**Carbon fibre ankle-foot orthosis, left leg**

**Who and why**
- Active people whose ankle is painful or stiff after an injury, and who want to run and carry a load again.
- The brace supports the foot and shin, takes weight off the ankle, and gives energy back at push-off. No batteries.

**Load and duty**
- Wearer up to 110 kg, with up to 54 kg of gear.
- Hard landings at 2.5 times the laden weight.
- Shin leans 10° forward and 5° back at each step.
- Resistance to lean: 1.0 to 1.5 kN·m/rad. At least 15 J stored at 10°.
- Up to 400 N taken past the ankle, on the tendon below the kneecap.
- The foot rolls forward through 15° of heel lift while the ankle stays still.
- Three years of daily use, in sweat, rain and mud.

**Fit**
- Each brace is made to one leg, supplied as a scan or cast. Reference leg: calf 121 mm wide, tendon 449 mm above the shoe's floor, foot EU 43 and 100 mm across the ball.
- The clinic sets the foot 7° toes-down. Heel to ball is 155 mm.
- Goes into a lace-up shoe in a wide fitting.
- For sitting, the middle of the back ends below 440 mm.

**Use**
- Put on and taken off seated, by hand, by someone who can't point the foot.
- The calf changes over the day: the closure takes up at least 4 mm.
- Mass under 0.8 kg.

**Volume and cost**
- About 300 a year, from one clinic's workshop.
- Workshop cost up to €1,200 each, labour included. No tooling for a single wearer beyond the leg model.

The designer's answer:

**What one step asks of the brace**

I start with the lean. At 10° (0.175 rad), a brace of 1.2 kN·m/rad resists with about 212 N·m, which stores ½ × 1,200 × 0.175² = 18 J. The tendon carries 400 N about 140 mm ahead of the spring and gives 56 N·m of that. The shin gives the rest: roughly 1,000 N at 390 mm height, 158 mm above the middle of the spring. Wearer and gear weigh 164 kg, or 1,609 N. I take 1.5 times that under the ball at push-off, 2,400 N, and 4,020 N for the landing.

**Where the spring goes**

The ankle must not move much, so I use no hinge there. Side struts would need room beside the ankle and in the shoe's opening, so the spring stands behind the calf, between a stiff foot shell and a cuff.

A flat carbon blade is the first candidate. For the stiffness I want, a 40 mm blade is 9.2 mm thick, and its stress is about a quarter lower than in round rods. But it has to be made to order. Pultruded half-inch rod is a stock prosthetic item, and the cost aim settles it for rod.

A single rod of equal stiffness would be 15.1 mm thick. Its stress is 19% higher, which takes the hardest landing past the 1,700 MPa I can buy. Two 12.7 mm rods, 18 mm between centres, share the load. With their ends held, they are also about nine times stiffer sideways than forward.

With 168 mm free, the pair gives 2 × 100 GPa × 1,277 mm⁴ / 168 mm = 1.5 kN·m/rad. I expect 1.2 once the seats give. Over the same length, rods of 14 mm would have more strength, but come to about 1.6 and miss the stiffness band.

**Holding the rods without splitting them**

The worst section is the mouth of the lower boss: 1,000 N × 242 mm plus the tendon's share makes about 294 N·m. Each rod takes half, and 147 N·m / 201 mm³ = 730 MPa. Just inside the bush it peaks at about 750 MPa.

A hard edge there would split the rod. Each mouth therefore gets a moulded polyurethane bush, 12 mm deep with a 1 mm wall, and solid carbon plies around it to 20 mm depth. In the lower boss I bond only the last 18 mm of the 76 mm embedded. Foam tape keeps the 46 mm between bond and bush free to bow. The two supports then lie about 60 mm apart, and each rod end reacts with 147 / 0.06 = 2.45 kN. The upper boss sees less than half of the moment, so 46 mm of rod is enough there, bonded right up to its bush.

Something must place the rods while the resin cures. An aluminium 7075 plate at each end cradles them from the front in two open grooves, milled from flat bar and anodised to keep it off the carbon. Forward bending levers the plate away from the shell, so a thin stainless band, laser-cut and bent, is screwed to its front and buried between the plies.

**Shells for one leg at a time**

At 300 a year, every one different, moulds are out. The load-carrying walls are carbon tape and braid in epoxy, laid by hand and cured under vacuum. Under them lies a 0.8 mm shell printed in PA12 from the scan. It carries the trim line, pegs for the anchor plates and, on the rear cuff, windows that guide the drill. This saves marking out by hand, which serves the cost aim. It stays in, so I cut windows under the pads, and below the ankle I leave only a frame.

The foot shell runs unbroken round the heel and along both rims to the toes. From the ball forward it curves up at 134 mm radius, so 15° of heel lift is a roll of 35 mm. A foam wedge milled to 19 mm under the heel sets the plate: 19 over 155 is 7°.

**Getting a stiff foot in**

A closed cuff would need a pointed foot. I split it: a rear shell on the rods, and a front shell that swings up 45° on two pivots at the top edge. A front held by straps alone would leave them the tendon's downward load as well. With pivots, that load goes into steel, and it also helps to shut the cuff. About the pivots, the shin opens with 1,000 N × 85 mm and the tendon closes with 400 N × 78 mm. At 81 mm lever that leaves about 330 N per strap. The straps don't pull straight back, so I count 355 N, and 740 N if nothing rests on the tendon and the shin gives the whole moment.

Each 45 mm strap passes through a welded wire loop and doubles back, so hook and pile see half: 370 N on 39 cm², which hold about 700 N at 18 N/cm². The strap's root folds round a laser-cut acetal plate with two rivets. One band across the front joins both loops, so their pull stays in webbing.

At each pivot an M4 screw clamps a turned stainless bush against the rear ear. The bush is 4.4 mm long, and the nylon washer and front ear fill 4.2 mm, so the front turns freely on a tight screw. A foam-cored rib from the tendon bar to each ear holds the ears apart.

Felt, steamed over the leg model, follows the tendon bar. The other pads and the insole are foam, cut flat and heat-formed. Rods, loops, screws, rivets and washers are bought. There are no cables.

**Order of work**

Wings go on the anchors, and rods, bushes, tape and anchors are bonded on one flat plate. Foot shell and rear cuff sit on one leg model, take their inner plies, then the rod assembly on its pegs, then filler and outer plies. The front cuff is laminated separately and gets band, loops and felt. Pivots, straps, the other pads, the insole and the heel cushion follow. For service the pivots unscrew, and the straps come off once their rivets are drilled out. The rods stay in, so stiffness must be settled before lamination.

**Against the brief**

- **Stiffness:** 1.2 kN·m/rad, inside the band by estimate, where the thicker rods must keep it; to be measured on the finished brace.
- **Energy:** 18 J stored against 15, on that same stiffness.
- **Lean, 10° and 5°:** met by the rods at 750 MPa of 1,700; bushes and laminate are to be tested. No stop limits the lean, only stiffness.
- **Tendon load:** missed at the ears; the rest is to be tested. Bar and pivots carry the 400 N. The ears then close by an estimated 1.7 mm a side. If the leg bears on the front alone it is 3.3 mm, more than the 3 mm of padding, and the hardest landing doubles that. A taller rib with thicker skins must keep the ears off the leg then too; its size is to be worked out.
- **Landing:** missed, by rods and tape; to be tested once both are changed. At the front end of the rocker I estimate 1,460 MPa in the rods and 62 MPa of shear against 70, a reserve of 1.13. A broken rod means a fall, so thicker rods over a longer free length, in a deeper lower boss, must bring bending and shear to 1.5. The sizes have to be worked out, with a rod that is still a stock item, and they add weight. Shear is the nearer limit, so the rod order names its 70 MPa beside the bending strength. The laminate's limit of 600 MPa is only assumed, and the foot plies reach 490. At the same 1.5 they need 735, so samples of the lay-up must show that much, or the foot shell gets more plies. At the rocker's front end such a landing doubles the rods' moment of a step, and the straps' pull with it. With nothing on the tendon the tape would then see 740 N against 700 and could slip, so I count that case as missed. The tape must grow to 740 × 1.5 / 18 = 62 cm², an overlap of about 140 mm even when drawn tight. The cuff's side is too short for that, so one strap must run right across the front to a loop on the other side and double back there.
- **Roll:** 15°, met by the curved plate.
- **Toes-down angle:** 7° unloaded. The foam gives under the wearer, by an amount still to be worked out; its hardness and height must then be set to leave 7°.
- **Three years:** to be tested. Fatigue is unproven, so rod exits and rims need regular inspection. The rods' peak sits out of sight in the bush, so a rod in its boss must first outlast three years' steps on a rig.
- **Weather:** stainless steel, anodised aluminium and plastics serve it, but the felt soaks up sweat; to be tested in use. Mud clogs hook tape, so the longer one must be sized on its muddy hold. The copper rivets corrode in sweat where they touch carbon: they must be sealed off from it or become stainless.
- **Shoe:** the plate is about 106 mm across the ball and 111 mm just behind it, so only a wide fitting will do; to be tried.
- **Sitting:** the back ends at 400 mm as modelled. The longer rods and deeper boss raise it, and must leave it below 440; to be checked once they are sized.
- **Putting on:** the front opens 45° by hand; whether that lets a stiff foot in is to be tried.
- **Take-up:** 5.7 mm if the overlap wedges at 4°, against 4; where it wedges is to be tested.
- **Mass:** plies 409 g and rods 114 g. With shells, hardware and soft parts I expect 0.63 to 0.72 kg as modelled. The thicker rods, longer tape and stiffer rib must fit in the 0.08 kg left to 0.8; to be weighed.
- **Cost:** not costed; parts and hours of hand lay-up must be added up against the €1,200 before release. Stock rods, printed shells and flat-cut small parts serve it, and the leg model is the only tool made for one wearer.

The model that follows still has the thinner rods, the shorter tape, the softer rib and bare copper rivets. I won't release it for wear until all four are changed and the landing and rig tests are passed.

design.py (build123d, millimetres) builds the pieces and their assembly, and ends with product, the parts list, where each made piece names the folder of its shop programs. Its other words: bodies: what moves as one, the first standing still; joins: how the copies of a body hold; joints: a tree, each at 0 in the pose drawn; holds_by: the pair that keeps a setting, or hand, or load; stops: copies that meet at the end of a range; rocks: how it rocks; springs: their two ends; order: each copy with the way it comes from, and how far; show: about six seconds of the product at work; set: formed after fitting; along: threaded on before the wire is fixed; flexes: a piece that bends as the hinge; slings: cloth or cord fast to two bodies; in_place: wound, tied or threaded where it sits; carries: the load of its use; yearly: how many are made in a year; spec: the ratings, loads, sizes and flows of such a product; tools: tool points with their payload. Part 1 of 2:

FILE: design.py
"""Passive ankle-foot orthosis for a left leg: foot shell, twin spring rods and a two-piece cuff. The toes point to -x; the outer side is -y."""
import math
from bisect import bisect
from functools import cache

from build123d import *



# The load path: peak stress in MPa at 10 degrees, with shin and offload together (in brackets: at a landing of 2.5 g with the full pack, 4020 N),
# against a single load's limit. The limits of plies and filler are assumed.
#   shin 1000 N at z = 390, offload 400 N at the tendon: front plies 220 (370) of 600; each pivot up to 450 N, on a clamped stack
#   each strap 355 N, or 740 with no offload: its loop is rated 2 kN; hook and pile take half, on 39 cm2 that hold 700 N;
#   its root is folded round a plate and box-stitched, and two rivets take it in shear at 14, or 29
#   cuff plies 280 (470) of 600; upper boss 129 N m; the ears close by 1.7 mm a side, or 3.3 if the leg bears on the front alone; their padding is 3
#   rods 212 N m at mid-span and 294 at the lower boss: 750 (1260) of 1700 in bending, 32 (53) of 70 in shear inside the boss; the anchors stay under 100 of 500
#   lower boss: bush 41 (69) and packing 47 (79) in bearing; filler 8 (13) of 40 in compression, 5 (9) of 15 in shear
#   2400 N under the ball: foot plies 245 (410) of 600
#   2300 N at the front end of the rocker: foot plies 260 (455, or 490 while level) of 600, sole core 6 (10) of 15 in shear, rods (1460) and (62); the walls buckle at 6200 N
#   standing with the full pack on an edge under the toes, 1609 N at x = -192: foot plies 300 of 600
# At each step rods and plies work at under half of their limit; their life in fatigue is untested, and rod exits and rims are inspected.

# ---- Spring rods, solid: 2 x 100 GPa x 1277 mm4 / 168 mm = 1.5 kN m/rad, and 1.2 with the give of their seats, which stores 18 J at 10 degrees
ROD_D = 12.7  # half-inch stock
ROD_GAP = 18  # between centres
ROD_X = 72  # behind the leg's axis, on the lower boss
ROD_LEAN = 3  # degrees, top backward
BOSS_TOP = 148
FREE_SPAN = 168
LOWER_EMBED = 76
UPPER_EMBED = 46
ROD_LENGTH = LOWER_EMBED + FREE_SPAN + UPPER_EMBED
CARBON_DENSITY = 1.55e-3  # g/mm3
BEND_RANGE = [-5, 10]  # degrees, forward is positive
BEND_MOMENT = 212  # N m at the forward end, from shin and offload together
SHIN, SHIN_Z, GROUND = 1000, 390, 2400  # N on the cuff, its height, and N under the ball, at the forward end
WEARER_KG, PACK_KG = 110, 54
OFFLOAD = 400  # N that the cuff takes past the ankle, set for each wearer

# ---- Lay-up
LINER = 0.8  # the printed shell, next to the leg; the rest of each wall is plies
FILM = 0.1  # glue under the linings, resin round what is buried
BOND = FILM + LINER  # from the leg model to the face that the plies are laid on
PLY_T = 0.2  # half of the plies are tape along the load, half are braid at 45 degrees
LAMINATE_DENSITY, FILLER_DENSITY, CORE_DENSITY = 1.5, 0.7, 0.2  # g/cm3: plies; epoxy with glass bubbles; rigid structural foam
BOSS_SKINS = (1.2, 1.8)  # inner and outer plies round the filler in each boss
SOLE_SKIN, SOLE_CORE_X, SOLE_MARGIN = 1.4, (-148, -66), 4  # under ball and arch, filler lies between two skins; the edges are solid
CALF_SKIN, BOW_SKIN = 1.4, 0.8  # each side of the foam, in the rear cuff's back and in the front cuff's bow

# ---- Rod seats. A rod is bonded only at its ends, and bears at each boss's mouth in a bush that gives: a hard mouth would split it
SEAT_WALL = 1  # of the bush and of the foam wrap
ROD_BUSH_LENGTH = 12
COLLAR_D, COLLAR_TOP_D, COLLAR_HEIGHT = 17, 13.8, 3  # the bush ends in a fillet round the rod
PACKING = 20  # so deep from each mouth, solid plies take the place of the filler
LOWER_BOND = 18  # between this and the bush the rod is wrapped in foam and free to bow, so that the two bear the moment 60 apart
WRAP_LENGTH = LOWER_EMBED - ROD_BUSH_LENGTH - LOWER_BOND

# ---- Anchors: mounting plates that cradle the rods' ends from the front, buried in the plies
SOCKET_D = ROD_D + 2 * FILM
SEAT_D = SOCKET_D + 2 * SEAT_WALL
ANCHOR_LENGTH, ANCHOR_WIDTH = 30, 32
ANCHOR_FRONT, ANCHOR_BACK = 8.5, 3.5  # both faces lie ahead of the rods' plane
ANCHOR_CORNER = 1
RELIEF_R = 6  # where the lower anchor's grooves widen for the wrap
WINGS_AT = 15  # from the rods' ends, where forward bending levers the anchor off the shell
PEGS = [3.5, 26.5]
PEG_HOLE, PEG_D, PEG_LENGTH, PEG_CHAMFER = 3, 2.8, 3, 0.4
SEAT_WIDTH, SEAT_HEIGHT, SEAT_DEPTH = 20, 4, 12  # the printed rib under each peg
WING_SCREW_D = 3
WING_SCREW_LENGTH = 6
WING_SCREW_PITCH = 8
WING_SCREW_HEAD = (5.7, 1.65, 2)  # diameter, height, key
WING_SCREW_HOLE = 3.4
WING_TAP_DRILL = 2.5

# A strip's path is its mid-thickness line: a number is a flat, (radius, degrees) a bend toward its upper face.
WINGS_T = 0.6
WINGS_HEIGHT = 16
WINGS_CORNER = 4
LOWER_WINGS = [16, (2.3, 36), 12, (2.3, 36), 16]
UPPER_WINGS = [20, (2.3, 25), 12, (2.3, 25), 20]

# ---- Foot shell. Sections of the leg model, from the calf round the heel to the toes
# station, x and z of the back or sole, tilt, depth, widest at, outer and inner half width, fullness (outer, inner, front), wall at the back and at the sides, extra at the rims
FOOT = [(0, 66, 304, 0, 132, 51, 57.5, 57.5, 2, 2, 2.1, 1.7, 1.7, 0),
        (54, 59, 250, 0, 125, 55, 52, 51, 2, 2, 2.2, 1.7, 1.7, 0),
        (104, 55, 200, 0, 114, 58, 44.4, 43, 1.9, 1.9, 2.2, 1.9, 1.9, 0),
        (154, 55, 150, 0, 108, 57, 38, 37, 1.9, 1.9, 2.2, 3.2, 2.1, 0),
        (184, 53.5, 120, 2, 102, 52, 36.3, 35.5, 1.9, 1.9, 2.3, 2.6, 2.2, 0.2),
        (209, 53.5, 95, 9, 100, 48, 35, 34.6, 2, 2, 2.4, 2.4, 3.3, 4.2),
        (234, 56, 70, 20, 106, 46, 34, 34, 2.2, 2.2, 2.5, 2.2, 3.7, 4.7),
        (254, 59, 50, 28, 114, 42, 34, 34, 2.6, 2.6, 2.6, 2, 3.2, 4.6),
        (268, 57.5, 36.5, 34, 119, 40, 34, 34, 3.2, 3.2, 2.7, 2, 2.3, 4.6),
        (282, 48.6, 25.3, 40, 117, 38, 34.3, 34.2, 4, 4, 2.8, 2, 1.8, 5),
        (296, 35.5, 20.9, 45, 112, 37, 34.8, 34.5, 4.6, 4.6, 2.9, 2.3, 1.6, 5.2),
        (322, 9, 21.3, 55, 96, 33, 36.8, 36, 5, 4.8, 3, 2.5, 1.6, 4.6),
        (357, -26.6, 20.4, 74, 80, 27, 40.5, 39, 5.5, 4.6, 3, 1.7, 1.6, 4.4),
        (392, -61, 16.6, 89, 69, 24, 44.5, 42.7, 6, 5, 3, 1.6, 2, 4.6),
        (417, -86, 13.2, 90, 63, 21, 47.8, 46.3, 7, 6.5, 3, 6, 3.2, 3.8),
        (441, -110, 10.6, 90, 57, 19, 49.7, 49, 8, 8, 3, 9.8, 4, 2.4),
        (465, -133, 8, 90, 50, 18, 51, 52, 8, 8, 3, 7.9, 5, 0.4),
        (484, -152, 7, 90, 47, 18, 54, 58, 8, 8, 3, 5.2, 4.5, 0),
        (503, -171, 9.2, 90, 44, 18, 56, 61, 8, 8, 3, 3.6, 4, 0),
        (544, -210, 20.7, 90, 40, 18, 56, 61, 8, 8, 3, 1.8, 3, 0)]
RIM_WIDTH = 20  # the extra plies along each rim run out over so much
FOOT_STATIONS = range(4, 545, 9)
CORNER_EASE = 0.75  # the outside is less full than the model, so that the wall doesn't thicken in the corners
# z, sunk toward the leg, half spacing and radius of the lobes, groove between them, blend into the shell
LOWER_BOSS = [(30, 40, 6, 7, 0, 1), (46, 15, 7, 7, 0, 10), (60, 3, 9, 8.2, 2, 16), (72, 0, 9, 9.2, 2.6, 16), (138, 0, 9, 9.4, 2.6, 16),
              (148, 0, 9, 9.8, 3.4, 13), (156, 0, 9, 10, 3.4, 13), (178, 30, 9, 8, 0, 6), (194, 45, 8, 7, 0, 1)]
LEDGE = 22  # flat top of the boss, ahead of the rods
# Trim lines seen from the side (x, z): up the back of the wing, over its tip, round the ankle bone, along the foot
OUTER_TRIM = [(46, 154), (43.5, 166), (42, 190), (41, 218), (37, 257), (31.5, 277), (21, 287), (0, 289), (-18, 284), (-31, 271), (-38, 244), (-35, 217), (-24.5, 191),
              (-5, 148), (12, 118), (17.5, 99), (13, 77), (2, 65), (-20, 57.5), (-50, 48.5), (-78, 37.5), (-100, 26), (-117, 16), (-133, 10.6), (-152, 9.5), (-175, 15), (-220, 40)]
INNER_TRIM = [(46, 154), (44.5, 166), (42, 188), (38.5, 213), (31, 243), (22, 261), (11, 270), (-5, 273), (-19, 268), (-29, 256), (-34.5, 234), (-31.5, 209), (-21, 185),
              (-2, 149), (12, 121), (16, 102), (10, 84.5), (-2, 72.5), (-22, 62), (-55, 51), (-80, 40), (-100, 29.5), (-117, 19.5), (-133, 12.2), (-152, 10.2), (-175, 16), (-220, 42)]
# Forefoot seen from above (x, y), for a foot of EU 43 that is 100 across the ball, where the rims have run out. The shoe is a wide fitting
TOE_TRIM = [(-95, -60), (-114, -56), (-134, -51.5), (-156, -44), (-177, -32), (-195, -14), (-205, 8), (-200, 27), (-184, 41), (-162, 48.5), (-134, 54), (-114, 56.5), (-95, 60)]
# Below the ankle the printed shell is only a frame along the trim line, and the plies come up flush with it. Its window from the side and from above
HEEL_WINDOW = [(-80, 8), (-77, 22), (-64, 33), (-44, 41.5), (-16, 49), (10, 57), (32, 64), (52, 62), (70, 58)]
SOLE_WINDOW = [(-58, 0), (-64, -27), (-84, -39), (-112, -42), (-142, -40), (-172, -27), (-190, -10), (-197, 10), (-187, 30), (-165, 40), (-140, 43), (-112, 42), (-84, 37),
               (-64, 25)]
BALL_X, ROCKER_R, ROCKER_RANGE = -133, 134, [0, 15]  # the plate rolls over its curved front third

# ---- Cuff
TENDON_Z = 449  # the bar that bears on the tendon below the kneecap
CUFF_GAP = 0.8  # where the front shell overlaps the rear one
LAP_RUN = 60  # the front shell's sides run on straight, as if the calf were so much deeper
# z, x of the front, the back and the widest line, half width; rear cuff's wall at the back and at the sides; front cuff's wall
CUFF = [(304, -66, 66, 15, 57.5, 3, 2.1, 1.8), (340, -68, 67.5, 16, 59.5, 3.3, 2.1, 1.8), (370, -69.2, 66.5, 17, 60, 5.7, 2.1, 1.8), (388, -67.7, 66, 17, 60.3, 7.8, 2.2, 1.8),
        (402, -66.4, 72, 17, 60.5, 5.5, 2.4, 1.8), (421, -64.8, 65.5, 17, 60.5, 5, 2.4, 1.8), (436, -65, 61.5, 17, 60.5, 3, 2.3, 1.8), (TENDON_Z, -64, 60, 17, 60.5, 2.4, 2.3, 1.8),
        (463, -71, 58, 17, 60.5, 2.8, 2.9, 2.1), (475, -73, 58, 17, 60.5, 3.3, 3.3, 2.8), (500, -75, 58, 17, 60.5, 3.3, 3.3, 2.8)]
# Pressed into the front cuff, to seat the leg: x, y, z, depth, half height, half width. The tendon bar, and a shelf under the shin bone's inner flare
DENTS = [(-67, 0, TENDON_Z, 8, 12, 26), (-38, 50, 438, 5, 14, 20)]
# The bow, a cored rib from the tendon bar to each ear, holds the ears apart. Its line from the side (x, z); height at the front, half width of its crest and of its flanks
BOW = [(-76, TENDON_Z), (-52, 450), (-30, 456), (-8, 465)]
BOW_HEIGHT, BOW_CREST, BOW_FLANK = 10, 2, 13
UPPER_BOSS = [(304, 0, 8, 10, 2, 24), (316, 0, 8.6, 9.8, 2, 24), (326, 0, 8.9, 9, 2.4, 24), (345, 0, 8.9, 8.7, 2.4, 21), (356, 0, 9, 8.6, 2.2, 15),
              (364, 1, 10.5, 8.6, 1.5, 9), (373, 7.5, 12, 8, 0.5, 6), (384, 17, 11, 7, 0, 8), (398, 28, 9, 7, 0, 4), (410, 44, 9, 7, 0, 1)]
PLY_EDGE_X, PLY_EDGE_Z, PLY_EDGE_R = 49, (334, 372), 0.7  # the seam where the boss's outer patch ends
REAR_HEM = [(69, 321), (61, 329), (49, 339.5), (38, 346.5), (25, 352.5), (11, 358), (4, 360), (0, 362.5), (-2, 367)]
# Windows that lighten the printed shell under its pad: in each side (x, z), and on each side of the boss (y, z)
REAR_SIDE_WINDOW = [(7, 374), (13, 365), (28, 358), (34, 366), (35, 400), (33, 430), (26, 456), (15, 461), (9, 452), (7, 410)]
REAR_BACK_WINDOW, REAR_BACK_WINDOW_AT, REAR_BACK_WINDOW_R = (29, 46), (29.5, 368), 8
REAR_EDGE_LEAN = 2.5  # its front edge, from upright
REAR_EAR = [(1, 470), (5, 481), (14, 486)]
REAR_OUTER_TOP = [(24, 480), (33, 467), (41.5, 450.5), (53, 425), (60, 411.5), (66, 403), (74, 399.5)]
REAR_INNER_TOP = [(24, 479), (32, 462), (38, 440), (44, 418), (52, 404), (62, 398.5), (74, 399.5)]
FRONT_TRIM = [(-90, 374), (-72, 372), (-53, 369), (-24, 363.5), (-4, 361.5), (5, 361), (10, 361), (14.5, 362.5), (16.5, 367), (17.5, 375), (20, 398), (22.5, 425),
              (24, 455), (25, 474), (21, 484), (8, 488.5), (-6, 490), (-22, 486), (-40, 475), (-56, 467), (-72, 464), (-90, 464)]

# ---- Cuff pivots. The screw clamps washer, bush, rear ear and post together; the front cuff turns on the bush
PIVOT_X, PIVOT_Z = 14, 475
CUFF_RANGE = [-4, 45]  # it shuts past the drawn size until the overlap wedges, 5.7 mm at the straps
POST_D = 5.95
POST_HOLE = 6  # reamed
POST_HEAD_D, POST_HEAD_T, POST_FLATS = 14, 1.2, 11  # sunk flush, and keyed in the printed shell
POST_CHAMFER = 0.3
POST_SEAT = 61.8  # y of the face under the post's head
EAR_T = 2.2
BUSH_D = 7.95
PIVOT_HOLE = 8  # reamed
WINDOW_PLAY = 0.4  # round what is sunk in a printed shell
PIVOT_PLAY = 0.2
NYLON_WASHER = (8.4, 16, 1.6)  # bore, outside, thickness
WIDE_WASHER = (4.3, 12, 1)
PIVOT_SCREW_D, PIVOT_SCREW_LENGTH = 4, 8
PIVOT_SCREW_HEAD = (7.6, 2.2, 2.5)
REAR_SEAT = POST_SEAT + EAR_T
FRONT_SEAT = REAR_SEAT + NYLON_WASHER[2]
FRONT_EAR_T = 2.6
FRONT_EAR_D = WIDE_WASHER[1] + 1  # the raised seat under the washer
EAR_STOCK = 2 * PLY_T  # each ear's seat is laid so much proud, and faced after the cure
BUSH_LENGTH = NYLON_WASHER[2] + FRONT_EAR_T + PIVOT_PLAY
POST_LENGTH = EAR_T + BUSH_LENGTH - 0.6

# ---- Straps
STRAP_Z, STRAP_TILT = 394.5, 6
STRAP_WIDTH = 45
WEBBING_T = 1  # polyester, 8 kN
TAPE_WIDTH, TAPE_T = 45, 2  # moulded high-shear hook, 18 N/cm2, and its pile
SEAM = 0.05  # between layers that are sewn together
WIRE_D = 4
FOLD = (WIRE_D + WEBBING_T) / 2
STRAP_RIVET = (43.5, -60.4, -64.5)  # x, y, and the way that the strap faces there
STRAP_ROOT = 12  # flat on the strap plate
STRAP_RUN = [6, (37, 29.5), 8, (120, 25)]
STRAP_LEAD = 10.4  # bare of tape, so that the strap can be drawn further through its loop
STRAP_TIP = [(14, 30), 10]  # lies back toward the cuff
STRAP_SLANT = 10  # its tip is cut on the slant
PLATE_T, PLATE_CORNER = 2, 2  # the strap's root is folded round this plate
RIVET_PITCH = 22
TAIL_STEP = 40  # degrees at which the tail steps off the plate
STITCH_AT, STITCH_PITCH, STITCH_LENGTH, STITCH_WIDTH, STITCH_DEPTH, STITCH_MARGIN = 14, 4.7, 3, 0.5, 0.2, 2.5
LOOP_PITCH = 12  # between its two bars
LOOP_HEIGHT = 52
LOOP_CORNER = 4.5
BAND_X = -74.2  # the band that carries both loops
BAND_LEG, BAND_BEND, BAND_MIDDLE = 23, (48, 21), 6
BAND_TAPER = 35  # degrees at which its folds close
BAND_RIVET_AT = 5.5  # from the band's bend
RIVET_D, RIVET_HOLE = 4, 4.1
RIVET_HEAD, RIVET_TAIL = (9, 0.8), (6.5, 1.2)  # diameter and height: the flat head is sunk toward the leg, the tail is set on a washer
STEEL_WASHER = (4.3, 9, 0.8)
RIVET_SEAT_D = 11
STRAP_GRIP, BAND_GRIP = 7, 5
PATCH_T, PATCH_D, PATCH_FADE = 0.8, 16, 10  # extra plies under the band at each of its rivets, cured under a flat caul

# ---- Linings. Outlines are in the flat: along the path from its middle, or from the heel end for the insole, and across
FRONT_PAD_T, PAD_T = 4, 3
FRONT_PAD_FACE = BOND - FILM - FRONT_PAD_T  # from the leg model
FRONT_PAD_Z, FRONT_PAD_END = (374, 463), -16  # from hem to brim, over the tendon bar; x of its sides' edges
FRONT_FRAME, FRONT_FRAME_R = 6, 10  # it is glued to the plies through a window in the printed shell; only so much of its border lies on that
REAR_PAD = [30, (49, 66.5), 3, (61, 27.5), 3, (61, 27.5), 3, (49, 66.5), 30]
REAR_PAD_AT = (65.7, 0, 370, 0, 0.8)
# It covers the posts and rivets, and runs past the shell's front edge as a tongue
REAR_PAD_HALF = [(0, 21), (24, 21), (44, 24), (55, 34), (64, 51), (72, 75), (79, 101), (91, 114), (103, 108), (108, 87), (109, 55), (110, 25), (110, 5), (104, -6),
                 (88, -11), (66, -20), (35, -35), (16, -42), (0, -43)]
WING_PAD = [(68, 40), 3, (68, 40)]
OUTER_WING_PAD_AT = (0, -47.1, 225, -88, -8, 6)
OUTER_WING_PAD = [(0, -48), (-20, -47), (-35, -38), (-39, -18), (-36, 4), (-31, 25), (-24, 45), (-10, 57), (10, 56), (27, 45), (33, 26), (31, 4), (25, -17), (15, -37)]
INNER_WING_PAD_AT = (0, 46.1, 225, 87.5, -8.7, -3)
INNER_WING_PAD = [(-2, -47), (-15, -37), (-23, -20), (-27, -2), (-27, 16), (-21, 32), (-7, 41), (10, 38), (21, 24), (27, 8), (33, -9), (37, -28), (31, -43), (16, -49)]
INSOLE = [54, (260, -7.1), 88, (135, 25), 20]
INSOLE_AT = (46, 0, 22.8)  # of its heel end
INSOLE_OUTLINE = [(4, 0), (7, 15), (18, 24), (46, 27), (76, 31), (106, 35), (136, 42), (158, 45), (179, 46.5), (203, 42), (224, 30), (243, 12), (252, -8), (247, -25), (231, -39),
                  (209, -47), (182, -48), (158, -44), (136, -39), (106, -32), (76, -27), (46, -25), (18, -23), (7, -15)]

# ---- Heel cushion: 19 mm over the 155 from heel to ball set the plate 7 degrees toe-down
CUSHION_T = 19
CUSHION_WIDTH = 54
CUSHION_CENTRE, CUSHION_FRONT, CUSHION_CORNER = 30, -26, 10  # x of its round back's centre, x of its front, radius there
CUSHION_BEVEL_X, CUSHION_BEVEL = 18, 18  # where its underside starts to rise, degrees
HEEL_X, HEEL_R, HEEL_SWEEP, HEEL_CROWN = 34, 31, 65, 400  # the dish for the heel: its back curve, and its radius across


# ---------------------------------------------------------------- The leg model

def between(rows, at):
    """The row at `at`, on curves that pass through the given rows and never overshoot them."""
    k = min(max(bisect([r[0] for r in rows], at), 1), len(rows) - 1)
    a, b, c, d = rows[max(k - 2, 0)], rows[k - 1], rows[k], rows[min(k + 1, len(rows) - 1)]
    step = c[0] - b[0]
    t = min(max((at - b[0]) / step, 0), 1)

    def value(i):
        rate = (c[i] - b[i]) / step
        near = [rate if p is q else (q[i] - p[i]) / (q[0] - p[0]) for p, q in ((a, b), (c, d))]
        m0, m1 = (2 * rate * r / (rate + r) if rate * r > 0 else 0 for r in near)
        return b[i] + step * t * (m0 + t * (3 * rate - 2 * m0 - m1) + t * t * (m0 + m1 - 2 * rate))
    return [value(i) for i in range(1, len(b))]


def girth(x, z, tilt, depth, widest, outer, inner, n_outer, n_inner, n_front, back=0, side=0, boss=None, dents=(), hub=16, start=0, count=64):
    """Points round the leg, in a plane that rises forward from (x, z) by tilt. back and side add the wall, which drapes over the boss.
    They lie on rays from a point `hub` ahead of the back, and begin `start` of a turn from the front."""
    def place(ahead, y):
        return x - ahead * math.cos(math.radians(tilt)), y, z + ahead * math.sin(math.radians(tilt))

    def outside(ahead, y):
        reach, n = (widest + back, n_outer if y < 0 else n_inner) if ahead < widest else (depth - widest + side, n_front)
        size = (abs((ahead - widest) / reach) ** n + abs(y / ((outer if y < 0 else inner) + side)) ** n) ** (1 / n)
        px, _, pz = place(ahead, y)
        leg = math.hypot(ahead - widest, y) * (1 - 1 / size)
        leg += sum(deep * math.exp(-((pz - cz) / high) ** 2 - (math.hypot(px - cx, y - cy) / wide) ** 4) for cx, cy, cz, deep, high, wide in dents)
        if not boss or not boss[0][0] <= pz <= boss[-1][0]:
            return leg
        sunk, half, radius, groove, blend = between(boss, pz)
        behind = px + sunk - ROD_X - (pz - BOSS_TOP) * math.tan(math.radians(ROD_LEAN))
        lobes = math.hypot(max(behind, -behind - 30, 0), max(abs(y) - half, 0)) - radius + groove * math.exp(-(2.6 * y / half) ** 2)
        return min(leg, lobes) - max(blend - abs(leg - lobes), 0) ** 3 / (6 * blend ** 2)

    points, spread = [], 1 - 0.6 * math.sin(math.radians(tilt))  # under the foot the rays crowd toward the sides
    for k in range(count):
        turn, near, far = 2 * math.pi * (start + (k + 0.5) / count), 0, 300
        while far - near > 0.001:
            r = (near + far) / 2
            point = hub + spread * r * math.cos(turn), r * math.sin(turn)
            near, far = (r, far) if outside(*point) < 0 else (near, r)
        points.append(Vector(place(*point)))
    return points


def lifted(rows, lifts):
    """Rows of points, each moved square off their surface by its lift; the first and last stay in their planes."""
    moved = []
    for k, (row, lift) in enumerate(zip(rows, lifts)):
        plane = (row[len(row) // 3] - row[0]).cross(row[2 * len(row) // 3] - row[0])
        ways = [a - b for a, b in zip(rows[k - 1], rows[k + 1])] if 0 < k < len(rows) - 1 else [plane] * len(row)
        normals = [(row[(i + 1) % len(row)] - row[i - 1]).cross(way * math.copysign(1, way.dot(plane))).normalized() for i, way in enumerate(ways)]
        moved.append([point + normal * lift for point, normal in zip(row, normals)])
    return moved


def close_points(line):
    curve = Edge.make_spline([Vector(point) for point in line])
    return [tuple(curve @ (k / 200))[:2] for k in range(201)]


def off_line(point, line):
    """How far a point lies from a line, both seen from the side."""
    at = point.X, point.Z
    return min(math.dist(at, p) for p in line)


def swell(off, flat, fade):
    """The share of a stack of extra plies that lies `off` its middle: all of it within `flat`, none `fade` further out."""
    return math.cos(math.pi / 2 * min(max((off - flat) / fade, 0), 1)) ** 2


def ring(points):
    return Wire([Edge.make_spline(points, periodic=True, parameters=list(range(len(points) + 1)))])


def through(rows):
    return Solid.make_loft([ring(row) for row in rows])


def calf(z, deeper=0):
    front, back, widest, half, *_ = between(CUFF, z)
    return back + deeper, z, 0, back + deeper - front, back + deeper - widest, half, half, 2, 2, 2.1


def foot_rows(lift):
    """The model of foot and ankle, grown by what lies on it."""
    rows = [girth(*between(FOOT, station)[:-3]) for station in FOOT_STATIONS]
    return lifted(rows, [lift] * len(rows))


def foot_skin_rows():
    """The outside of the plies on it, with the extra ones along both rims."""
    rows, rims = [], [close_points(trim) for trim in (OUTER_TRIM, INNER_TRIM)]
    for station in FOOT_STATIONS:
        *size, n_outer, n_inner, n_front, back, side, rim = between(FOOT, station)
        row = girth(*size, *(min(n, 2 + (n - 2) * CORNER_EASE) for n in (n_outer, n_inner)), n_front, back, side, LOWER_BOSS)
        rows.append([p + Vector(0, rim * swell(off_line(p, rims[p.Y > 0]), 0, RIM_WIDTH) * p.Y / (size[-1] + side), 0) for p in row])
    return rows


def calf_rows(lift):
    rows = [girth(*calf(z)) for z in range(CUFF[0][0], CUFF[-1][0] + 1, 7)]
    return lifted(rows, [lift] * len(rows))


def calf_skin_rows():
    return [girth(*calf(z), *between(CUFF, z)[4:6], UPPER_BOSS) for z in range(CUFF[0][0], CUFF[-1][0] + 1, 4)]


def shin_rows(lift=None):
    """The shin's model lies outside the rear cuff. Without a lift: the outside of the plies on it, with the bow and the rivets' patches."""
    levels = [(z, *between(CUFF, z)[5:]) for z in range(350, CUFF[-1][0] + 1, 5)]
    rows = [girth(*calf(z, LAP_RUN), under + CUFF_GAP, under + CUFF_GAP, dents=DENTS, hub=2 * LAP_RUN + 10, start=0.5) for z, under, _ in levels]
    if lift is not None:
        return lifted(rows, [lift] * len(rows))
    bow = close_points(BOW)

    def extra(p):
        taper = math.sqrt(max(PIVOT_X - p.X, 0) / (PIVOT_X - BOW[0][0]))
        patch = swell(min((p - (rivet * Pos(0, 0, -BAND_GRIP)).position).length for rivet in BAND_RIVETS), PATCH_D / 2, PATCH_FADE)
        return BOW_HEIGHT * taper * swell(off_line(p, bow), BOW_CREST, BOW_FLANK) + PATCH_T * patch
    return [[p + Vector(p.X, p.Y).normalized() * extra(p) for p in row] for row in lifted(rows, [wall for *_, wall in levels])]


@cache
def form(rows, *lift):
    return through(rows(*lift))


# ---------------------------------------------------------------- Strips: webbing, foam and thin steel

def length(path):
    return sum(part[0] * math.radians(abs(part[1])) if isinstance(part, tuple) else part for part in path)


def along(path, run):
    """Where a strip is after `run` of its length: x along it, y across it, z toward its upper face."""
    at = Location()
    for part in path:
        size = min(length([part]), max(run, 0))
        if isinstance(part, tuple):
            radius = math.copysign(*part)
            at = at * Pos(0, 0, radius) * Rot(0, -math.degrees(size / radius), 0) * Pos(0, 0, -radius)
        else:
            at = at * Pos(size, 0, 0)
        run -= size
    return at


def by_middle(path):
    return along(path, length(path) / 2).inverse()


def layer(path, outward, way=1):
    """The path of a layer that lies outside another; way = -1 runs it back."""
    return [(part[0] + outward, way * part[1]) if isinstance(part, tuple) else part for part in path[::way]]


def face_line(path, lift):
    """Edges of the line that runs `lift` above the path."""
    edges = []
    for k, part in enumerate(path):
        start, size = length(path[:k]), length([part])
        a, b, c = ((along(path, start + size * f) * Pos(0, 0, lift)).position for f in (0, 0.5, 1))
        edges.append(Edge.make_three_point_arc(a, b, c) if isinstance(part, tuple) else Edge.make_line(a, c))
    return edges


def edge_view(path, thickness, width):
    """The strip's section, at one of its long edges."""
    under, over = face_line(path, -thickness / 2), face_line(path, thickness / 2)
    ends = [Edge.make_line(under[0] @ 0, over[0] @ 0), Edge.make_line(under[-1] @ 1, over[-1] @ 1)]
    return Face(Wire([*under, *over, *ends])).translate((0, -width / 2, 0))


def blank_line(outline):
    """Close points on a lining's outline, in the flat."""
    curve = Edge.make_spline(outline, periodic=True)
    return [curve @ (k / 150) for k in range(150)]


def both_halves(half):
    return half + [(-s, w) for s, w in half[-2:0:-1]]


def from_middle(path, outline):
    return [(length(path) / 2 + s, w) for s, w in outline]


def lining(path, thickness, outline):
    """Foam, cut square to its outline in the flat and formed along the path."""
    width = 2 * max(abs(w) for _, w in outline) + 20
    frames = [along(path, p.X) * Pos(0, p.Y, 0) for p in blank_line(outline)]
    knife = Face.make_surface_from_curves(*(ring([(f * Pos(0, 0, lift)).position for f in frames]).edge() for lift in (-thickness, thickness)))
    with BuildPart() as pad:
        extrude(edge_view(path, thickness, width), amount=width, dir=(0, 1, 0))
        split(bisect_by=knife, keep=Keep.BOTH)
        add(min(pad.solids(), key=lambda piece: piece.bounding_box().size.Y), mode=Mode.REPLACE)
    return pad.part


# ---------------------------------------------------------------- Places

def facing(x, y, z, way, lean=0, roll=0):
    """A place on the leg's girth whose outside looks `way` degrees from +x: z points in, y up."""
    c, s = math.cos(math.radians(way)), math.sin(math.radians(way))
    return Location(Plane((x, y, z), x_dir=(s, -c, 0), z_dir=(-c, -s, 0))) * Rot(lean, 0, roll)


def side_view(x, run):
    """(x, z) of a point that is given behind and along the rods."""
    point = (RODS * Pos(x, 0, run)).position
    return point.X, point.Z


UP = (Align.CENTER, Align.CENTER, Align.MIN)
DOWN = (Align.CENTER, Align.CENTER, Align.MAX)
RODS = Location((ROD_X, 0, BOSS_TOP), (0, ROD_LEAN, 0))
ROD_PAIR = [(0, -ROD_GAP / 2, 0), (0, ROD_GAP / 2, 0)]

# An anchor's z runs from the rods' ends toward their free span.
LOWER_ANCHOR_AT = RODS * Pos(0, 0, -LOWER_EMBED)
UPPER_ANCHOR_AT = RODS * Pos(0, 0, FREE_SPAN + UPPER_EMBED) * Rot(180, 0, 0)
LOWER_WINGS_SEAT, UPPER_WINGS_SEAT = (at * facing(-ANCHOR_FRONT - WINGS_T / 2, 0, WINGS_AT, 0) for at in (LOWER_ANCHOR_AT, UPPER_ANCHOR_AT))
LOWER = LOWER_ANCHOR_AT, LOWER_WINGS, LOWER_WINGS_SEAT, LOWER_BOND
UPPER = UPPER_ANCHOR_AT, UPPER_WINGS, UPPER_WINGS_SEAT, UPPER_EMBED - ROD_BUSH_LENGTH
ROD_BUSHES = [mouth * Pos(at) for mouth in (LOWER_ANCHOR_AT * Pos(0, 0, LOWER_EMBED), UPPER_ANCHOR_AT * Pos(0, 0, UPPER_EMBED)) for at in ROD_PAIR]
WING_SCREWS = [Pos(0, way * WING_SCREW_PITCH / 2, WINGS_T / 2) for way in (-1, 1)]

WING_PADS = [facing(*at) * by_middle(WING_PAD) for at in (OUTER_WING_PAD_AT, INNER_WING_PAD_AT)]

# A pivot's z points outward from the middle of the cuff.
PIVOTS = [Location((PIVOT_X, 0, PIVOT_Z), (turn, 0, 0)) for turn in (90, -90)]


def strap_tail():
    """The strap's first part: sewn under it, it steps down by the plate's thickness, runs back under the plate and folds round it."""
    (room, *sewn), step = layer(STRAP_RUN[:3], -WEBBING_T - SEAM), math.radians(TAIL_STEP)
    radius = (PLATE_T - SEAM - WEBBING_T * math.sin(step)) / (2 - 2 * math.cos(step))
    flat = STRAP_ROOT + room - 2 * radius * math.sin(step) - WEBBING_T * (1 + math.cos(step))
    return [*layer(sewn, 0, -1), WEBBING_T, (radius, -TAIL_STEP), WEBBING_T, (radius, TAIL_STEP), flat, ((PLATE_T + WEBBING_T) / 2, 180)]


def band_end():
    """From the middle of the band, under it, out to a loop, round that and back."""
    (radius, turn), taper = BAND_BEND, math.radians(BAND_TAPER)
    taper_r = (FOLD * (1 + math.cos(taper)) - WEBBING_T * (1 + math.sin(taper)) - SEAM) / (1 - math.cos(taper))
    flat = BAND_LEG - (taper_r + FOLD) * math.sin(taper) - WEBBING_T * math.cos(taper)
    return [BAND_MIDDLE / 2 - 0.5, (radius - WEBBING_T - SEAM, turn), flat, (taper_r, BAND_TAPER), WEBBING_T, (FOLD, -180 - BAND_TAPER), BAND_LEG, (radius, -turn)]


STRAP_TAIL = strap_tail()
STRAP_OUT = [STRAP_ROOT, *STRAP_RUN, STRAP_LEAD]
STRAP = [*STRAP_TAIL, *STRAP_OUT, (FOLD, -180), *layer(STRAP_OUT, 2 * FOLD, -1), *layer(STRAP_TIP[::-1], 0, -1)]
STRAP_HOLES = [length(STRAP_TAIL[:-1]) - STRAP_ROOT / 2, length(STRAP_TAIL) + STRAP_ROOT / 2]
RIVET_PAIR = [(0, way * RIVET_PITCH / 2, 0) for way in (-1, 1)]
HOOK_LIFT, PILE_LIFT = (WEBBING_T + TAPE_T) / 2, (WEBBING_T + 3 * TAPE_T) / 2
HOOK_TAPE = layer(STRAP_RUN, HOOK_LIFT)
PILE_TAPE = [STRAP_ROOT, *layer(STRAP_RUN, PILE_LIFT)]  # longer than the hook, so that the strap can be let out
STRAP_PLANE = Location((0, 0, STRAP_Z), (0, STRAP_TILT, 0))
STRAP_SEATS = [STRAP_PLANE * Rot(turn, 0, 0) * facing(*STRAP_RIVET[:2], 0, STRAP_RIVET[2]) for turn in (0, 180)]
STRAPS = [seat * along(STRAP, STRAP_HOLES[1]).inverse() for seat in STRAP_SEATS]

BAND_END = band_end()
BAND = [*BAND_END, BAND_MIDDLE, *BAND_END[::-1]]
BAND_HOLES = [length(BAND_END[:2]) + BAND_RIVET_AT, length(BAND_END[:-1]) - BAND_RIVET_AT]
BAND_AT = STRAP_PLANE * facing(BAND_X, 0, 0, 180) * Rot(180, 0, 0) * by_middle(BAND)
BAND_SEATS = sorted((BAND_AT * along(BAND, s) for s in (BAND_HOLES[1], length(BAND) - BAND_HOLES[1])), key=lambda at: at.position.Y)
BAND_BARS = sorted(((BAND_AT * along(BAND, s) * Pos(0, 0, -FOLD)).position for s in (length(BAND_END[:5]), length(BAND) - length(BAND_END[:5]))), key=lambda p: p.Y)
STRAP_BARS = [(strap * along(STRAP, length(STRAP_TAIL + STRAP_OUT)) * Pos(0, 0, -FOLD)).position for strap in STRAPS]
LOOPS = [Location(Plane((a + b) / 2, x_dir=a - b, z_dir=(a - b).cross(Plane(STRAP_PLANE).z_dir))) for a, b in zip(BAND_BARS, STRAP_BARS)]

# A rivet's z points outward from under its tail, on its washer.
STRAP_RIVETS = [seat * Pos(at) * Rot(180, 0, 0) * Pos(0, 0, WEBBING_T / 2 + STEEL_WASHER[2]) for seat in STRAP_SEATS for at in RIVET_PAIR]
BAND_RIVETS = [seat * Pos(0, 0, WEBBING_T / 2 + STEEL_WASHER[2]) for seat in BAND_SEATS]
STRAP_STACK, BAND_STACK = 2 * WEBBING_T + PLATE_T, 2 * WEBBING_T + SEAM


# ---------------------------------------------------------------- Rods and anchors

def make_spring_rods():
    """A matched pair of pultruded carbon rods, sold together as a prosthetic pylon."""
    with BuildPart() as rods:
        with Locations(*ROD_PAIR):
            Cylinder(ROD_D / 2, ROD_LENGTH, align=UP)
        chamfer(rods.edges().filter_by(GeomType.CIRCLE), 0.5)
    return rods.part


def anchor_section(grow=0):
    with BuildSketch() as section:
        with Locations((grow - ANCHOR_BACK, 0)):
            Rectangle(ANCHOR_FRONT - ANCHOR_BACK + 2 * grow, ANCHOR_WIDTH + 2 * grow, align=(Align.MAX, Align.CENTER))
        chamfer(section.vertices().group_by(Axis.X)[0], ANCHOR_CORNER)
    return section.sketch


def anchor():
    """Two grooves for the rods, two holes for the shell's pegs and two tapped holes for the wings. The plies close the grooves from behind."""
    with BuildPart() as plate:
        extrude(anchor_section(), amount=ANCHOR_LENGTH, dir=(0, 0, 1))
        with Locations(*ROD_PAIR):
            Cylinder(SOCKET_D / 2, ANCHOR_LENGTH, align=UP, mode=Mode.SUBTRACT)
        with Locations(*(facing(-ANCHOR_FRONT, 0, z, 180) for z in PEGS)):
            Cylinder(PEG_HOLE / 2, ANCHOR_FRONT, align=UP, mode=Mode.SUBTRACT)
            Cone(PEG_HOLE / 2 + PEG_CHAMFER, PEG_HOLE / 2, PEG_CHAMFER, align=UP, mode=Mode.SUBTRACT)
        with Locations(*(facing(-ANCHOR_FRONT, 0, WINGS_AT + screw.position.Y, 180) for screw in WING_SCREWS)):
            Cylinder(WING_SCREW_D / 2, ANCHOR_FRONT, align=UP, mode=Mode.SUBTRACT)
    return plate.part


def make_lower_anchor():
    """Its grooves are relieved above the bonded length."""
    with BuildPart() as relief:
        with Locations((0, 0, LOWER_BOND - RELIEF_R)):
            Cylinder(SEAT_D / 2, ANCHOR_LENGTH, align=UP)
        fillet(relief.edges().sort_by(Axis.Z)[0], RELIEF_R)
    with BuildPart() as plate:
        add(anchor())
        with Locations(*ROD_PAIR):
            add(relief.part, mode=Mode.SUBTRACT)
    return plate.part


def make_upper_anchor():
    return anchor()


def make_rod_bush():
    """Polyurethane of 95 Shore A. Lines a boss's mouth, and spreads the rod's bearing over the packing."""
    bore, outside = (ROD_D + FILM) / 2, (SEAT_D - FILM) / 2
    with BuildPart() as bush:
        with BuildSketch(Plane.XZ):
            with BuildLine():
                Polyline((bore, -ROD_BUSH_LENGTH), (outside, -ROD_BUSH_LENGTH), (outside, 0), (COLLAR_D / 2, 0), (COLLAR_D / 2, SEAT_WALL / 2),
                         (COLLAR_TOP_D / 2, COLLAR_HEIGHT), (bore, COLLAR_HEIGHT), close=True)
            make_face()
        revolve(axis=Axis.Z)
    return bush.part


def make_rod_wrap():
    """One turn of foam tape, which keeps the resin off the rod."""
    return washer(ROD_D, ROD_D + 2 * SEAT_WALL, WRAP_LENGTH)


def wings(path):
    """A bendable band that keys the anchor's middle between the inner and outer plies."""
    with BuildPart() as band:
        extrude(edge_view(path, WINGS_T, WINGS_HEIGHT), amount=WINGS_HEIGHT, dir=(0, 1, 0))
        tips = [along(path, s).position for s in (0, length(path))]
        fillet([e for e in band.edges() if e.length < 1.1 * WINGS_T and any(abs(e.center().X - tip.X) < 0.01 for tip in tips)], WINGS_CORNER)
        with Locations(*(along(path, length(path) / 2) * screw for screw in WING_SCREWS)):
            Cylinder(WING_SCREW_HOLE / 2, 4 * WINGS_T, mode=Mode.SUBTRACT)
    return band.part


def make_lower_wings():
    return wings(LOWER_WINGS)


def make_upper_wings():
    return wings(UPPER_WINGS)


def anchor_seats(at, *_):
    """Ribs that stand through the inner plies of a shell, each with a peg: they set the anchor's place and angle."""
    with BuildPart() as seats:
        with Locations(*(facing(-ANCHOR_FRONT, 0, z, 180) for z in PEGS)):
            Box(SEAT_WIDTH, SEAT_HEIGHT, SEAT_DEPTH, align=DOWN)
            Cylinder(PEG_D / 2, PEG_LENGTH, align=UP)
        chamfer(seats.edges().group_by(Axis.X)[-1], PEG_CHAMFER)
    return [at * seat for seat in seats.solids()]


def anchor_room(at, path, seat, bond):
    """What the rods with their wraps and bushes, the anchor, its seats, its wings and their screws take of the plies' room."""
    rods = [at * Pos(x, y, z) * Solid.make_cylinder(d / 2, FREE_SPAN) for x, y, _ in ROD_PAIR for d, z in ((SEAT_D, bond), (SOCKET_D, -FILM))]
    plate = at * Solid.extrude(anchor_section(FILM).face().translate((0, 0, -FILM)), (0, 0, ANCHOR_LENGTH + 2 * FILM))
    ribs = [at * facing(-ANCHOR_FRONT, 0, z, 180) * Solid.extrude(Face.make_rect(SEAT_WIDTH + 2 * FILM, SEAT_HEIGHT + 2 * FILM), (0, 0, -SEAT_DEPTH)) for z in PEGS]
    band = seat * by_middle(path) * Solid.extrude(edge_view(path, WINGS_T + FILM, WINGS_HEIGHT), (0, WINGS_HEIGHT, 0))
    heads = [seat * screw * Solid.make_cylinder(WING_SCREW_HEAD[0] / 2 + FILM, WING_SCREW_HEAD[1] + FILM) for screw in WING_SCREWS]
    tips = [seat * screw * Solid.make_cylinder(WING_SCREW_D / 2 + FILM, WING_SCREW_LENGTH + WINDOW_PLAY, Plane.XY.reverse()) for screw in WING_SCREWS]
    return [*rods, plate, *ribs, band, *heads, *tips]


# ---------------------------------------------------------------- Shells and their plies

def rivet_window(rivet, grip):
    """The room for a rivet's flat head: a spot face in the plies, a window in the printed shell."""
    return rivet * Solid.make_cylinder((RIVET_HEAD[0] + WINDOW_PLAY) / 2, 5, Plane.XY.offset(-grip - 5))


def rivet_seat(rivet, grip, stack, across=RIVET_SEAT_D):
    """A flat pad of plies under the webbing, and what is cut for the rivet."""
    under = STEEL_WASHER[2] + stack
    pad = rivet * Solid.make_cylinder(across / 2, grip, Plane.XY.offset(-grip - under))
    hole = rivet * Solid.make_cylinder(RIVET_HOLE / 2, 2 * grip, Plane.XY.offset(-2 * grip))
    return pad, hole, rivet_window(rivet, grip)


def trim_face(plane, smooth, *corners):
    """Bounded by a smooth trim line, in spans of about 50 mm, and by straight lines round the corners."""
    curve = Edge.make_spline([Vector(point) for point in smooth])
    count = round(curve.length / 50)
    spans = [curve.trim(k / count, (k + 1) / count) for k in range(count)]
    return plane * Face(Wire([*spans, *Wire.make_polygon([smooth[-1], *corners, smooth[0]], close=False).edges()]))


def foot_trimmed(form):
    """A form, cut to the trim lines of both sides and of the toes."""
    with BuildPart() as body:
        add(form)
        for trim, side in ((OUTER_TRIM, -1), (INNER_TRIM, 1)):
            scrap = trim_face(Plane.XZ, [side_view(-LEDGE, 0), *trim], (-240, trim[-1][1]), (-240, 320), (110, 320), side_view(30, 0))
            extrude(scrap, amount=90, dir=(0, side, 0), mode=Mode.SUBTRACT)
        scrap = trim_face(Plane.XY.offset(-10), TOE_TRIM, (TOE_TRIM[-1][0], 80), (-240, 80), (-240, -80), (TOE_TRIM[0][0], -80))
        extrude(scrap, amount=80, dir=(0, 0, 1), mode=Mode.SUBTRACT)
    return body.part


def foot_window():
    with BuildPart() as window:
        extrude(trim_face(Plane.XZ.offset(-90), HEEL_WINDOW, (HEEL_WINDOW[-1][0], HEEL_WINDOW[0][1])), amount=180, dir=(0, -1, 0))
        with BuildSketch():
            with BuildLine():
                Spline(*SOLE_WINDOW, periodic=True)
            make_face()
        extrude(amount=CUSHION_T + 5)
    return window.part


@cache
def make_foot_shell():
    """The leg's side of footplate, heel cup and both wings, with the seats of the lower anchor. Each wing's pad lies in a window."""
    with BuildPart() as shell:
        add(foot_trimmed(form(foot_rows, BOND)))
        add(anchor_seats(*LOWER))
        add(form(foot_rows, FILM), mode=Mode.SUBTRACT)
        add(foot_window(), mode=Mode.SUBTRACT)
        for at, outline in zip(WING_PADS, (OUTER_WING_PAD, INNER_WING_PAD)):
            add(at * lining(WING_PAD, 4 * PAD_T, from_middle(WING_PAD, outline)), mode=Mode.SUBTRACT)
    return shell.part


def make_foot_plies():
    """Wrap the rods and their anchor as the lower boss, and carry their moment round the heel to the toes."""
    with BuildPart() as plies:
        add(foot_trimmed(form(foot_skin_rows)))
        add(form(foot_rows, BOND) - foot_window(), mode=Mode.SUBTRACT)
        add(form(foot_rows, FILM), mode=Mode.SUBTRACT)
        for room in anchor_room(*LOWER):
            add(room, mode=Mode.SUBTRACT)
    return plies.part


def cuff_trimmed(form):
    """A form, cut to the rear cuff's hem, its front edge and its top on both sides."""
    with BuildPart() as body:
        with BuildSketch(Plane.XZ.offset(-90)):
            with BuildLine():
                mouth = Line(side_view(20, FREE_SPAN), side_view(-5, FREE_SPAN))
                hem = Spline(mouth @ 1, *REAR_HEM)
                edge = PolarLine(hem @ 1, 130, 90 - REAR_EDGE_LEAN)
                Polyline(edge @ 1, edge @ 1 + (100, 0), mouth @ 0)
            make_face()
        extrude(amount=180, dir=(0, -1, 0))
        add(form, mode=Mode.INTERSECT)
        for top, side in ((REAR_OUTER_TOP, -1), (REAR_INNER_TOP, 1)):
            with BuildSketch(Plane.XZ):
                with BuildLine():
                    crest = Spline(*REAR_EAR, *top)
                    Polyline(crest @ 1, (110, top[-1][1]), (110, 510), (-5, 510), crest @ 0)
                make_face()
            extrude(amount=90, dir=(0, side, 0), mode=Mode.SUBTRACT)
    return body.part


def post_head(play=0):
    with BuildSketch() as head:
        Circle((POST_HEAD_D + play) / 2)
        Rectangle(POST_FLATS + play, 2 * POST_HEAD_D, mode=Mode.INTERSECT)
    return head.sketch

def post_windows():
    return [pivot * Pos(0, 0, POST_SEAT) * Solid.extrude(post_head(WINDOW_PLAY).face(), (0, 0, -5)) for pivot in PIVOTS]


@cache
def make_rear_cuff():
    """The leg's side of the cup round the calf, with the seats of the upper anchor. Its windows guide the drill for posts and rivets."""
    with BuildPart() as shell:
        add(cuff_trimmed(form(calf_rows, BOND)))
        add(anchor_seats(*UPPER))
        add(form(calf_rows, FILM), mode=Mode.SUBTRACT)
        add(post_windows() + [rivet_window(rivet, STRAP_GRIP - LINER) for rivet in STRAP_RIVETS], mode=Mode.SUBTRACT)
        with BuildSketch(Plane.XZ):
            with BuildLine():
                Spline(*REAR_SIDE_WINDOW, periodic=True)
            make_face()
        extrude(amount=90, both=True, mode=Mode.SUBTRACT)
        with BuildSketch(Plane.YZ):
            with Locations(REAR_BACK_WINDOW_AT):
                RectangleRounded(*REAR_BACK_WINDOW, REAR_BACK_WINDOW_R)
            mirror(about=Plane.YZ)
        extrude(amount=90, mode=Mode.SUBTRACT)
    return shell.part


def ply_edge(side):
    """A ridge on the outside of the rear cuff, where the outer patch over the boss ends."""
    low, high = PLY_EDGE_Z
    rays = [Axis((PLY_EDGE_X, 90 * side, low + (high - low) * k / 4), (0, -side, 0)) for k in range(5)]
    line = Edge.make_spline([form(calf_skin_rows).find_intersection_points(ray)[0][0] + ray.direction * PLY_EDGE_R / 2 for ray in rays])
    return Solid.sweep(Face(Wire.make_circle(PLY_EDGE_R, Plane(line @ 0, z_dir=line % 0))), line)


def make_cuff_plies():
    """Wrap the rods and their anchor as the upper boss, and carry the pull of pivots and straps to it."""
    with BuildPart() as plies:
        add(cuff_trimmed(form(calf_skin_rows) + [ply_edge(side) for side in (-1, 1)]))
        add([rivet_seat(rivet, STRAP_GRIP, STRAP_STACK)[0] for rivet in STRAP_RIVETS])
        with Locations(*(pivot * Pos(0, 0, REAR_SEAT) for pivot in PIVOTS)):
            Cylinder(NYLON_WASHER[1] / 2, EAR_T - 0.2, align=DOWN)
            Cylinder(POST_HOLE / 2, 2 * POST_LENGTH, mode=Mode.SUBTRACT)
        add(form(calf_rows, BOND), mode=Mode.SUBTRACT)
        for room in (*anchor_room(*UPPER), *post_windows(), *(cut for rivet in STRAP_RIVETS for cut in rivet_seat(rivet, STRAP_GRIP, STRAP_STACK)[1:])):
            add(room, mode=Mode.SUBTRACT)
    return plies.part


def front_trimmed(form):
    """A form, cut to the front cuff's trim line."""
    with BuildPart() as body:
        extrude(trim_face(Plane.XZ.offset(-90), FRONT_TRIM), amount=180, dir=(0, -1, 0))
        add(form, mode=Mode.INTERSECT)
    return body.part


@cache
def make_front_cuff():
    """The leg's side of the shell over the shin. It swings forward and up to let the foot in, and slides over the rear cuff as the straps draw it shut."""
    with BuildPart() as shell:
        add(front_trimmed(form(shin_rows, BOND)))
        add(form(shin_rows, FILM), mode=Mode.SUBTRACT)
        with Locations(*(pivot * Pos(0, 0, FRONT_SEAT) for pivot in PIVOTS)):
            Cylinder((NYLON_WASHER[1] + WINDOW_PLAY) / 2, 5, mode=Mode.SUBTRACT)
        with BuildSketch(Plane.XZ):
            with Locations((FRONT_PAD_END - FRONT_FRAME, sum(FRONT_PAD_Z) / 2)):
                RectangleRounded(100, FRONT_PAD_Z[1] - FRONT_PAD_Z[0] - 2 * FRONT_FRAME, FRONT_FRAME_R, align=(Align.MAX, Align.CENTER))
        extrude(amount=90, both=True, mode=Mode.SUBTRACT)
    return shell.part


def make_front_plies():
    """Carry the shin's push and the offload to the band and the pivots; the bow keeps the ears apart."""
    with BuildPart() as plies:
        add(front_trimmed(form(shin_rows)))
        add([rivet_seat(rivet, BAND_GRIP, BAND_STACK, PATCH_D)[0] for rivet in BAND_RIVETS])
        add(form(shin_rows, BOND), mode=Mode.SUBTRACT)
        with Locations(*(pivot * Pos(0, 0, FRONT_SEAT + FRONT_EAR_T) for pivot in PIVOTS)):
            Cylinder(FRONT_EAR_D / 2, FRONT_EAR_T - 0.6, align=DOWN)
            Cylinder(PIVOT_HOLE / 2, 2 * POST_LENGTH, mode=Mode.SUBTRACT)
        with Locations(*(pivot * Pos(0, 0, FRONT_SEAT) for pivot in PIVOTS)):
            Cylinder((NYLON_WASHER[1] + WINDOW_PLAY) / 2, 3, align=DOWN, mode=Mode.SUBTRACT)
        for rivet in BAND_RIVETS:
            add(rivet_seat(rivet, BAND_GRIP, BAND_STACK)[1:], mode=Mode.SUBTRACT)
    return plies.part


def make_pivot_post():
    """A binding post, tapped M4; two flats keep its head from turning."""
    with BuildPart() as post:
        extrude(post_head(), amount=-POST_HEAD_T)
        Cylinder(POST_D / 2, POST_LENGTH, align=UP)
        chamfer(post.edges().sort_by(Axis.Z)[-1], POST_CHAMFER)
        Cylinder(PIVOT_SCREW_D / 2, 3 * POST_LENGTH, mode=Mode.SUBTRACT)
    return post.part


def make_pivot_bush():
    """Slips over the post and stands on the rear ear; a little longer than the washer and the front ear."""
    with BuildPart() as bush:
        Cylinder(BUSH_D / 2, BUSH_LENGTH, align=UP)
        Cylinder(POST_HOLE / 2, BUSH_LENGTH, align=UP, mode=Mode.SUBTRACT)
        chamfer([e for e in bush.edges().group_by(Axis.Z)[0] if e.radius > POST_HOLE / 2 + FILM], POST_CHAMFER)
    return bush.part


# ---------------------------------------------------------------- Closure

def stitches(a, b):
    """The middles of the stitches on a seam from a to b, in the flat."""
    count = int(math.dist(a, b) / STITCH_PITCH)
    return [tuple(p + (q - p) * (k + 0.5) / count for p, q in zip(a, b)) for k in range(count)]


def box_seams(start, end):
    w = STRAP_WIDTH / 2 - STITCH_MARGIN
    corners = [(start, -w), (end, -w), (end, w), (start, w)]
    return list(zip(corners, corners[1:] + corners[:1]))


def strap_seams(side):
    """Across the tip, along both edges over the pile tape, and the box on the tail."""
    edges = [way * (STRAP_WIDTH / 2 - STITCH_MARGIN) for way in (-1, 1)]
    ends = [(length(STRAP) - STITCH_AT - STRAP_SLANT * (0.5 + side * w / STRAP_WIDTH), w) for w in edges]
    start = length(STRAP_TAIL + STRAP_OUT) + math.pi * FOLD + STRAP_LEAD
    return [ends, *(((start, end[1]), end) for end in ends), *box_seams(STITCH_MARGIN, length(STRAP_TAIL[:2]) - WEBBING_T)]


def band_seams():
    sewn = (length(BAND_END[:-1]) - BAND_END[2], length(BAND) / 2 - STITCH_MARGIN)
    return box_seams(*sewn) + box_seams(*(length(BAND) - s for s in sewn))


def stitch_places(path, seams):
    return [along(path, s) * Pos(0, w, WEBBING_T / 2) * Rot(0, 0, math.degrees(math.atan2(b[1] - a[1], b[0] - a[0]))) for a, b in seams for s, w in stitches(a, b)]


def strap(side):
    """Folded round its plate, sewn and riveted to the rear cuff; runs forward through its loop and doubles back. side: -1 outer, 1 inner."""
    slant = math.degrees(math.atan2(STRAP_SLANT, STRAP_WIDTH))
    with BuildPart() as webbing:
        extrude(edge_view(STRAP, WEBBING_T, STRAP_WIDTH), amount=STRAP_WIDTH, dir=(0, 1, 0))
        with Locations(along(STRAP, length(STRAP) - STRAP_SLANT / 2) * Rot(0, 0, side * slant)):
            Box(STRAP_SLANT + 2, STRAP_WIDTH + STRAP_SLANT, 2 * WEBBING_T, align=(Align.MIN, Align.CENTER, Align.CENTER), mode=Mode.SUBTRACT)
        with Locations(*(along(STRAP, s) * Pos(at) for s in STRAP_HOLES for at in RIVET_PAIR)):
            Cylinder(RIVET_HOLE / 2, 2 * WEBBING_T, mode=Mode.SUBTRACT)
        with Locations(*stitch_places(STRAP, strap_seams(side))):
            Box(STITCH_LENGTH, STITCH_WIDTH, 2 * STITCH_DEPTH, mode=Mode.SUBTRACT)
    return webbing.part


def make_outer_strap():
    return strap(-1)


def make_inner_strap():
    return strap(1)


def make_strap_plate():
    """Lies in the strap's fold, takes its pull over the whole width and hands it to two rivets."""
    with BuildPart() as plate:
        with BuildSketch():
            RectangleRounded(STRAP_ROOT, STRAP_WIDTH, PLATE_CORNER)
            with Locations(*RIVET_PAIR):
                Circle(RIVET_HOLE / 2, mode=Mode.SUBTRACT)
        extrude(amount=PLATE_T)
    return plate.part


def tape(path):
    with BuildPart() as strip:
        extrude(edge_view(path, TAPE_T, TAPE_WIDTH), amount=TAPE_WIDTH, dir=(0, 1, 0))
    return strip.part


def make_hook_tape():
    return tape(HOOK_TAPE)


def make_pile_tape():
    return tape(PILE_TAPE)


def make_loop_band():
    """Lies across the front cuff and joins both loops. Its folds are box-stitched and carry the pull; the rivets only keep it in place."""
    with BuildPart() as webbing:
        extrude(edge_view(BAND, WEBBING_T, STRAP_WIDTH), amount=STRAP_WIDTH, dir=(0, 1, 0))
        with Locations(*(along(BAND, s) for s in (BAND_HOLES[1], length(BAND) - BAND_HOLES[1]))):
            Cylinder(RIVET_HOLE / 2, 2 * BAND_STACK, mode=Mode.SUBTRACT)
        with Locations(*stitch_places(BAND, band_seams())):
            Box(STITCH_LENGTH, STITCH_WIDTH, 2 * STITCH_DEPTH, mode=Mode.SUBTRACT)
    return webbing.part


def make_strap_loop():
    """A stock loop of hard-drawn stainless wire, welded shut."""
    with BuildPart() as loop:
        with BuildSketch(mode=Mode.PRIVATE) as plan:
            RectangleRounded(LOOP_PITCH, LOOP_HEIGHT, LOOP_CORNER)
        with BuildSketch(Plane((LOOP_PITCH / 2, 0, 0), z_dir=(0, 1, 0))):
            Circle(WIRE_D / 2)
        sweep(path=plan.sketch.wire())
    return loop.part


# ---------------------------------------------------------------- Linings and cushion

def make_front_pad():
    """Stretched over the leg model, so that it lies on the tendon bar and the brim above it."""
    with BuildPart() as pad:
        with Locations((FRONT_PAD_END, 0, FRONT_PAD_Z[0])):
            Box(100, 180, FRONT_PAD_Z[1] - FRONT_PAD_Z[0], align=(Align.MAX, Align.CENTER, Align.MIN))
        add(form(shin_rows, BOND - FILM), mode=Mode.INTERSECT)
        add(form(shin_rows, FRONT_PAD_FACE), mode=Mode.SUBTRACT)
    return pad.part


def make_rear_pad():
    return lining(REAR_PAD, PAD_T, from_middle(REAR_PAD, both_halves(REAR_PAD_HALF)))


def make_outer_wing_pad():
    return lining(WING_PAD, PAD_T, from_middle(WING_PAD, OUTER_WING_PAD))


def make_inner_wing_pad():
    return lining(WING_PAD, PAD_T, from_middle(WING_PAD, INNER_WING_PAD))


def make_insole():
    return lining(INSOLE, PAD_T, INSOLE_OUTLINE)
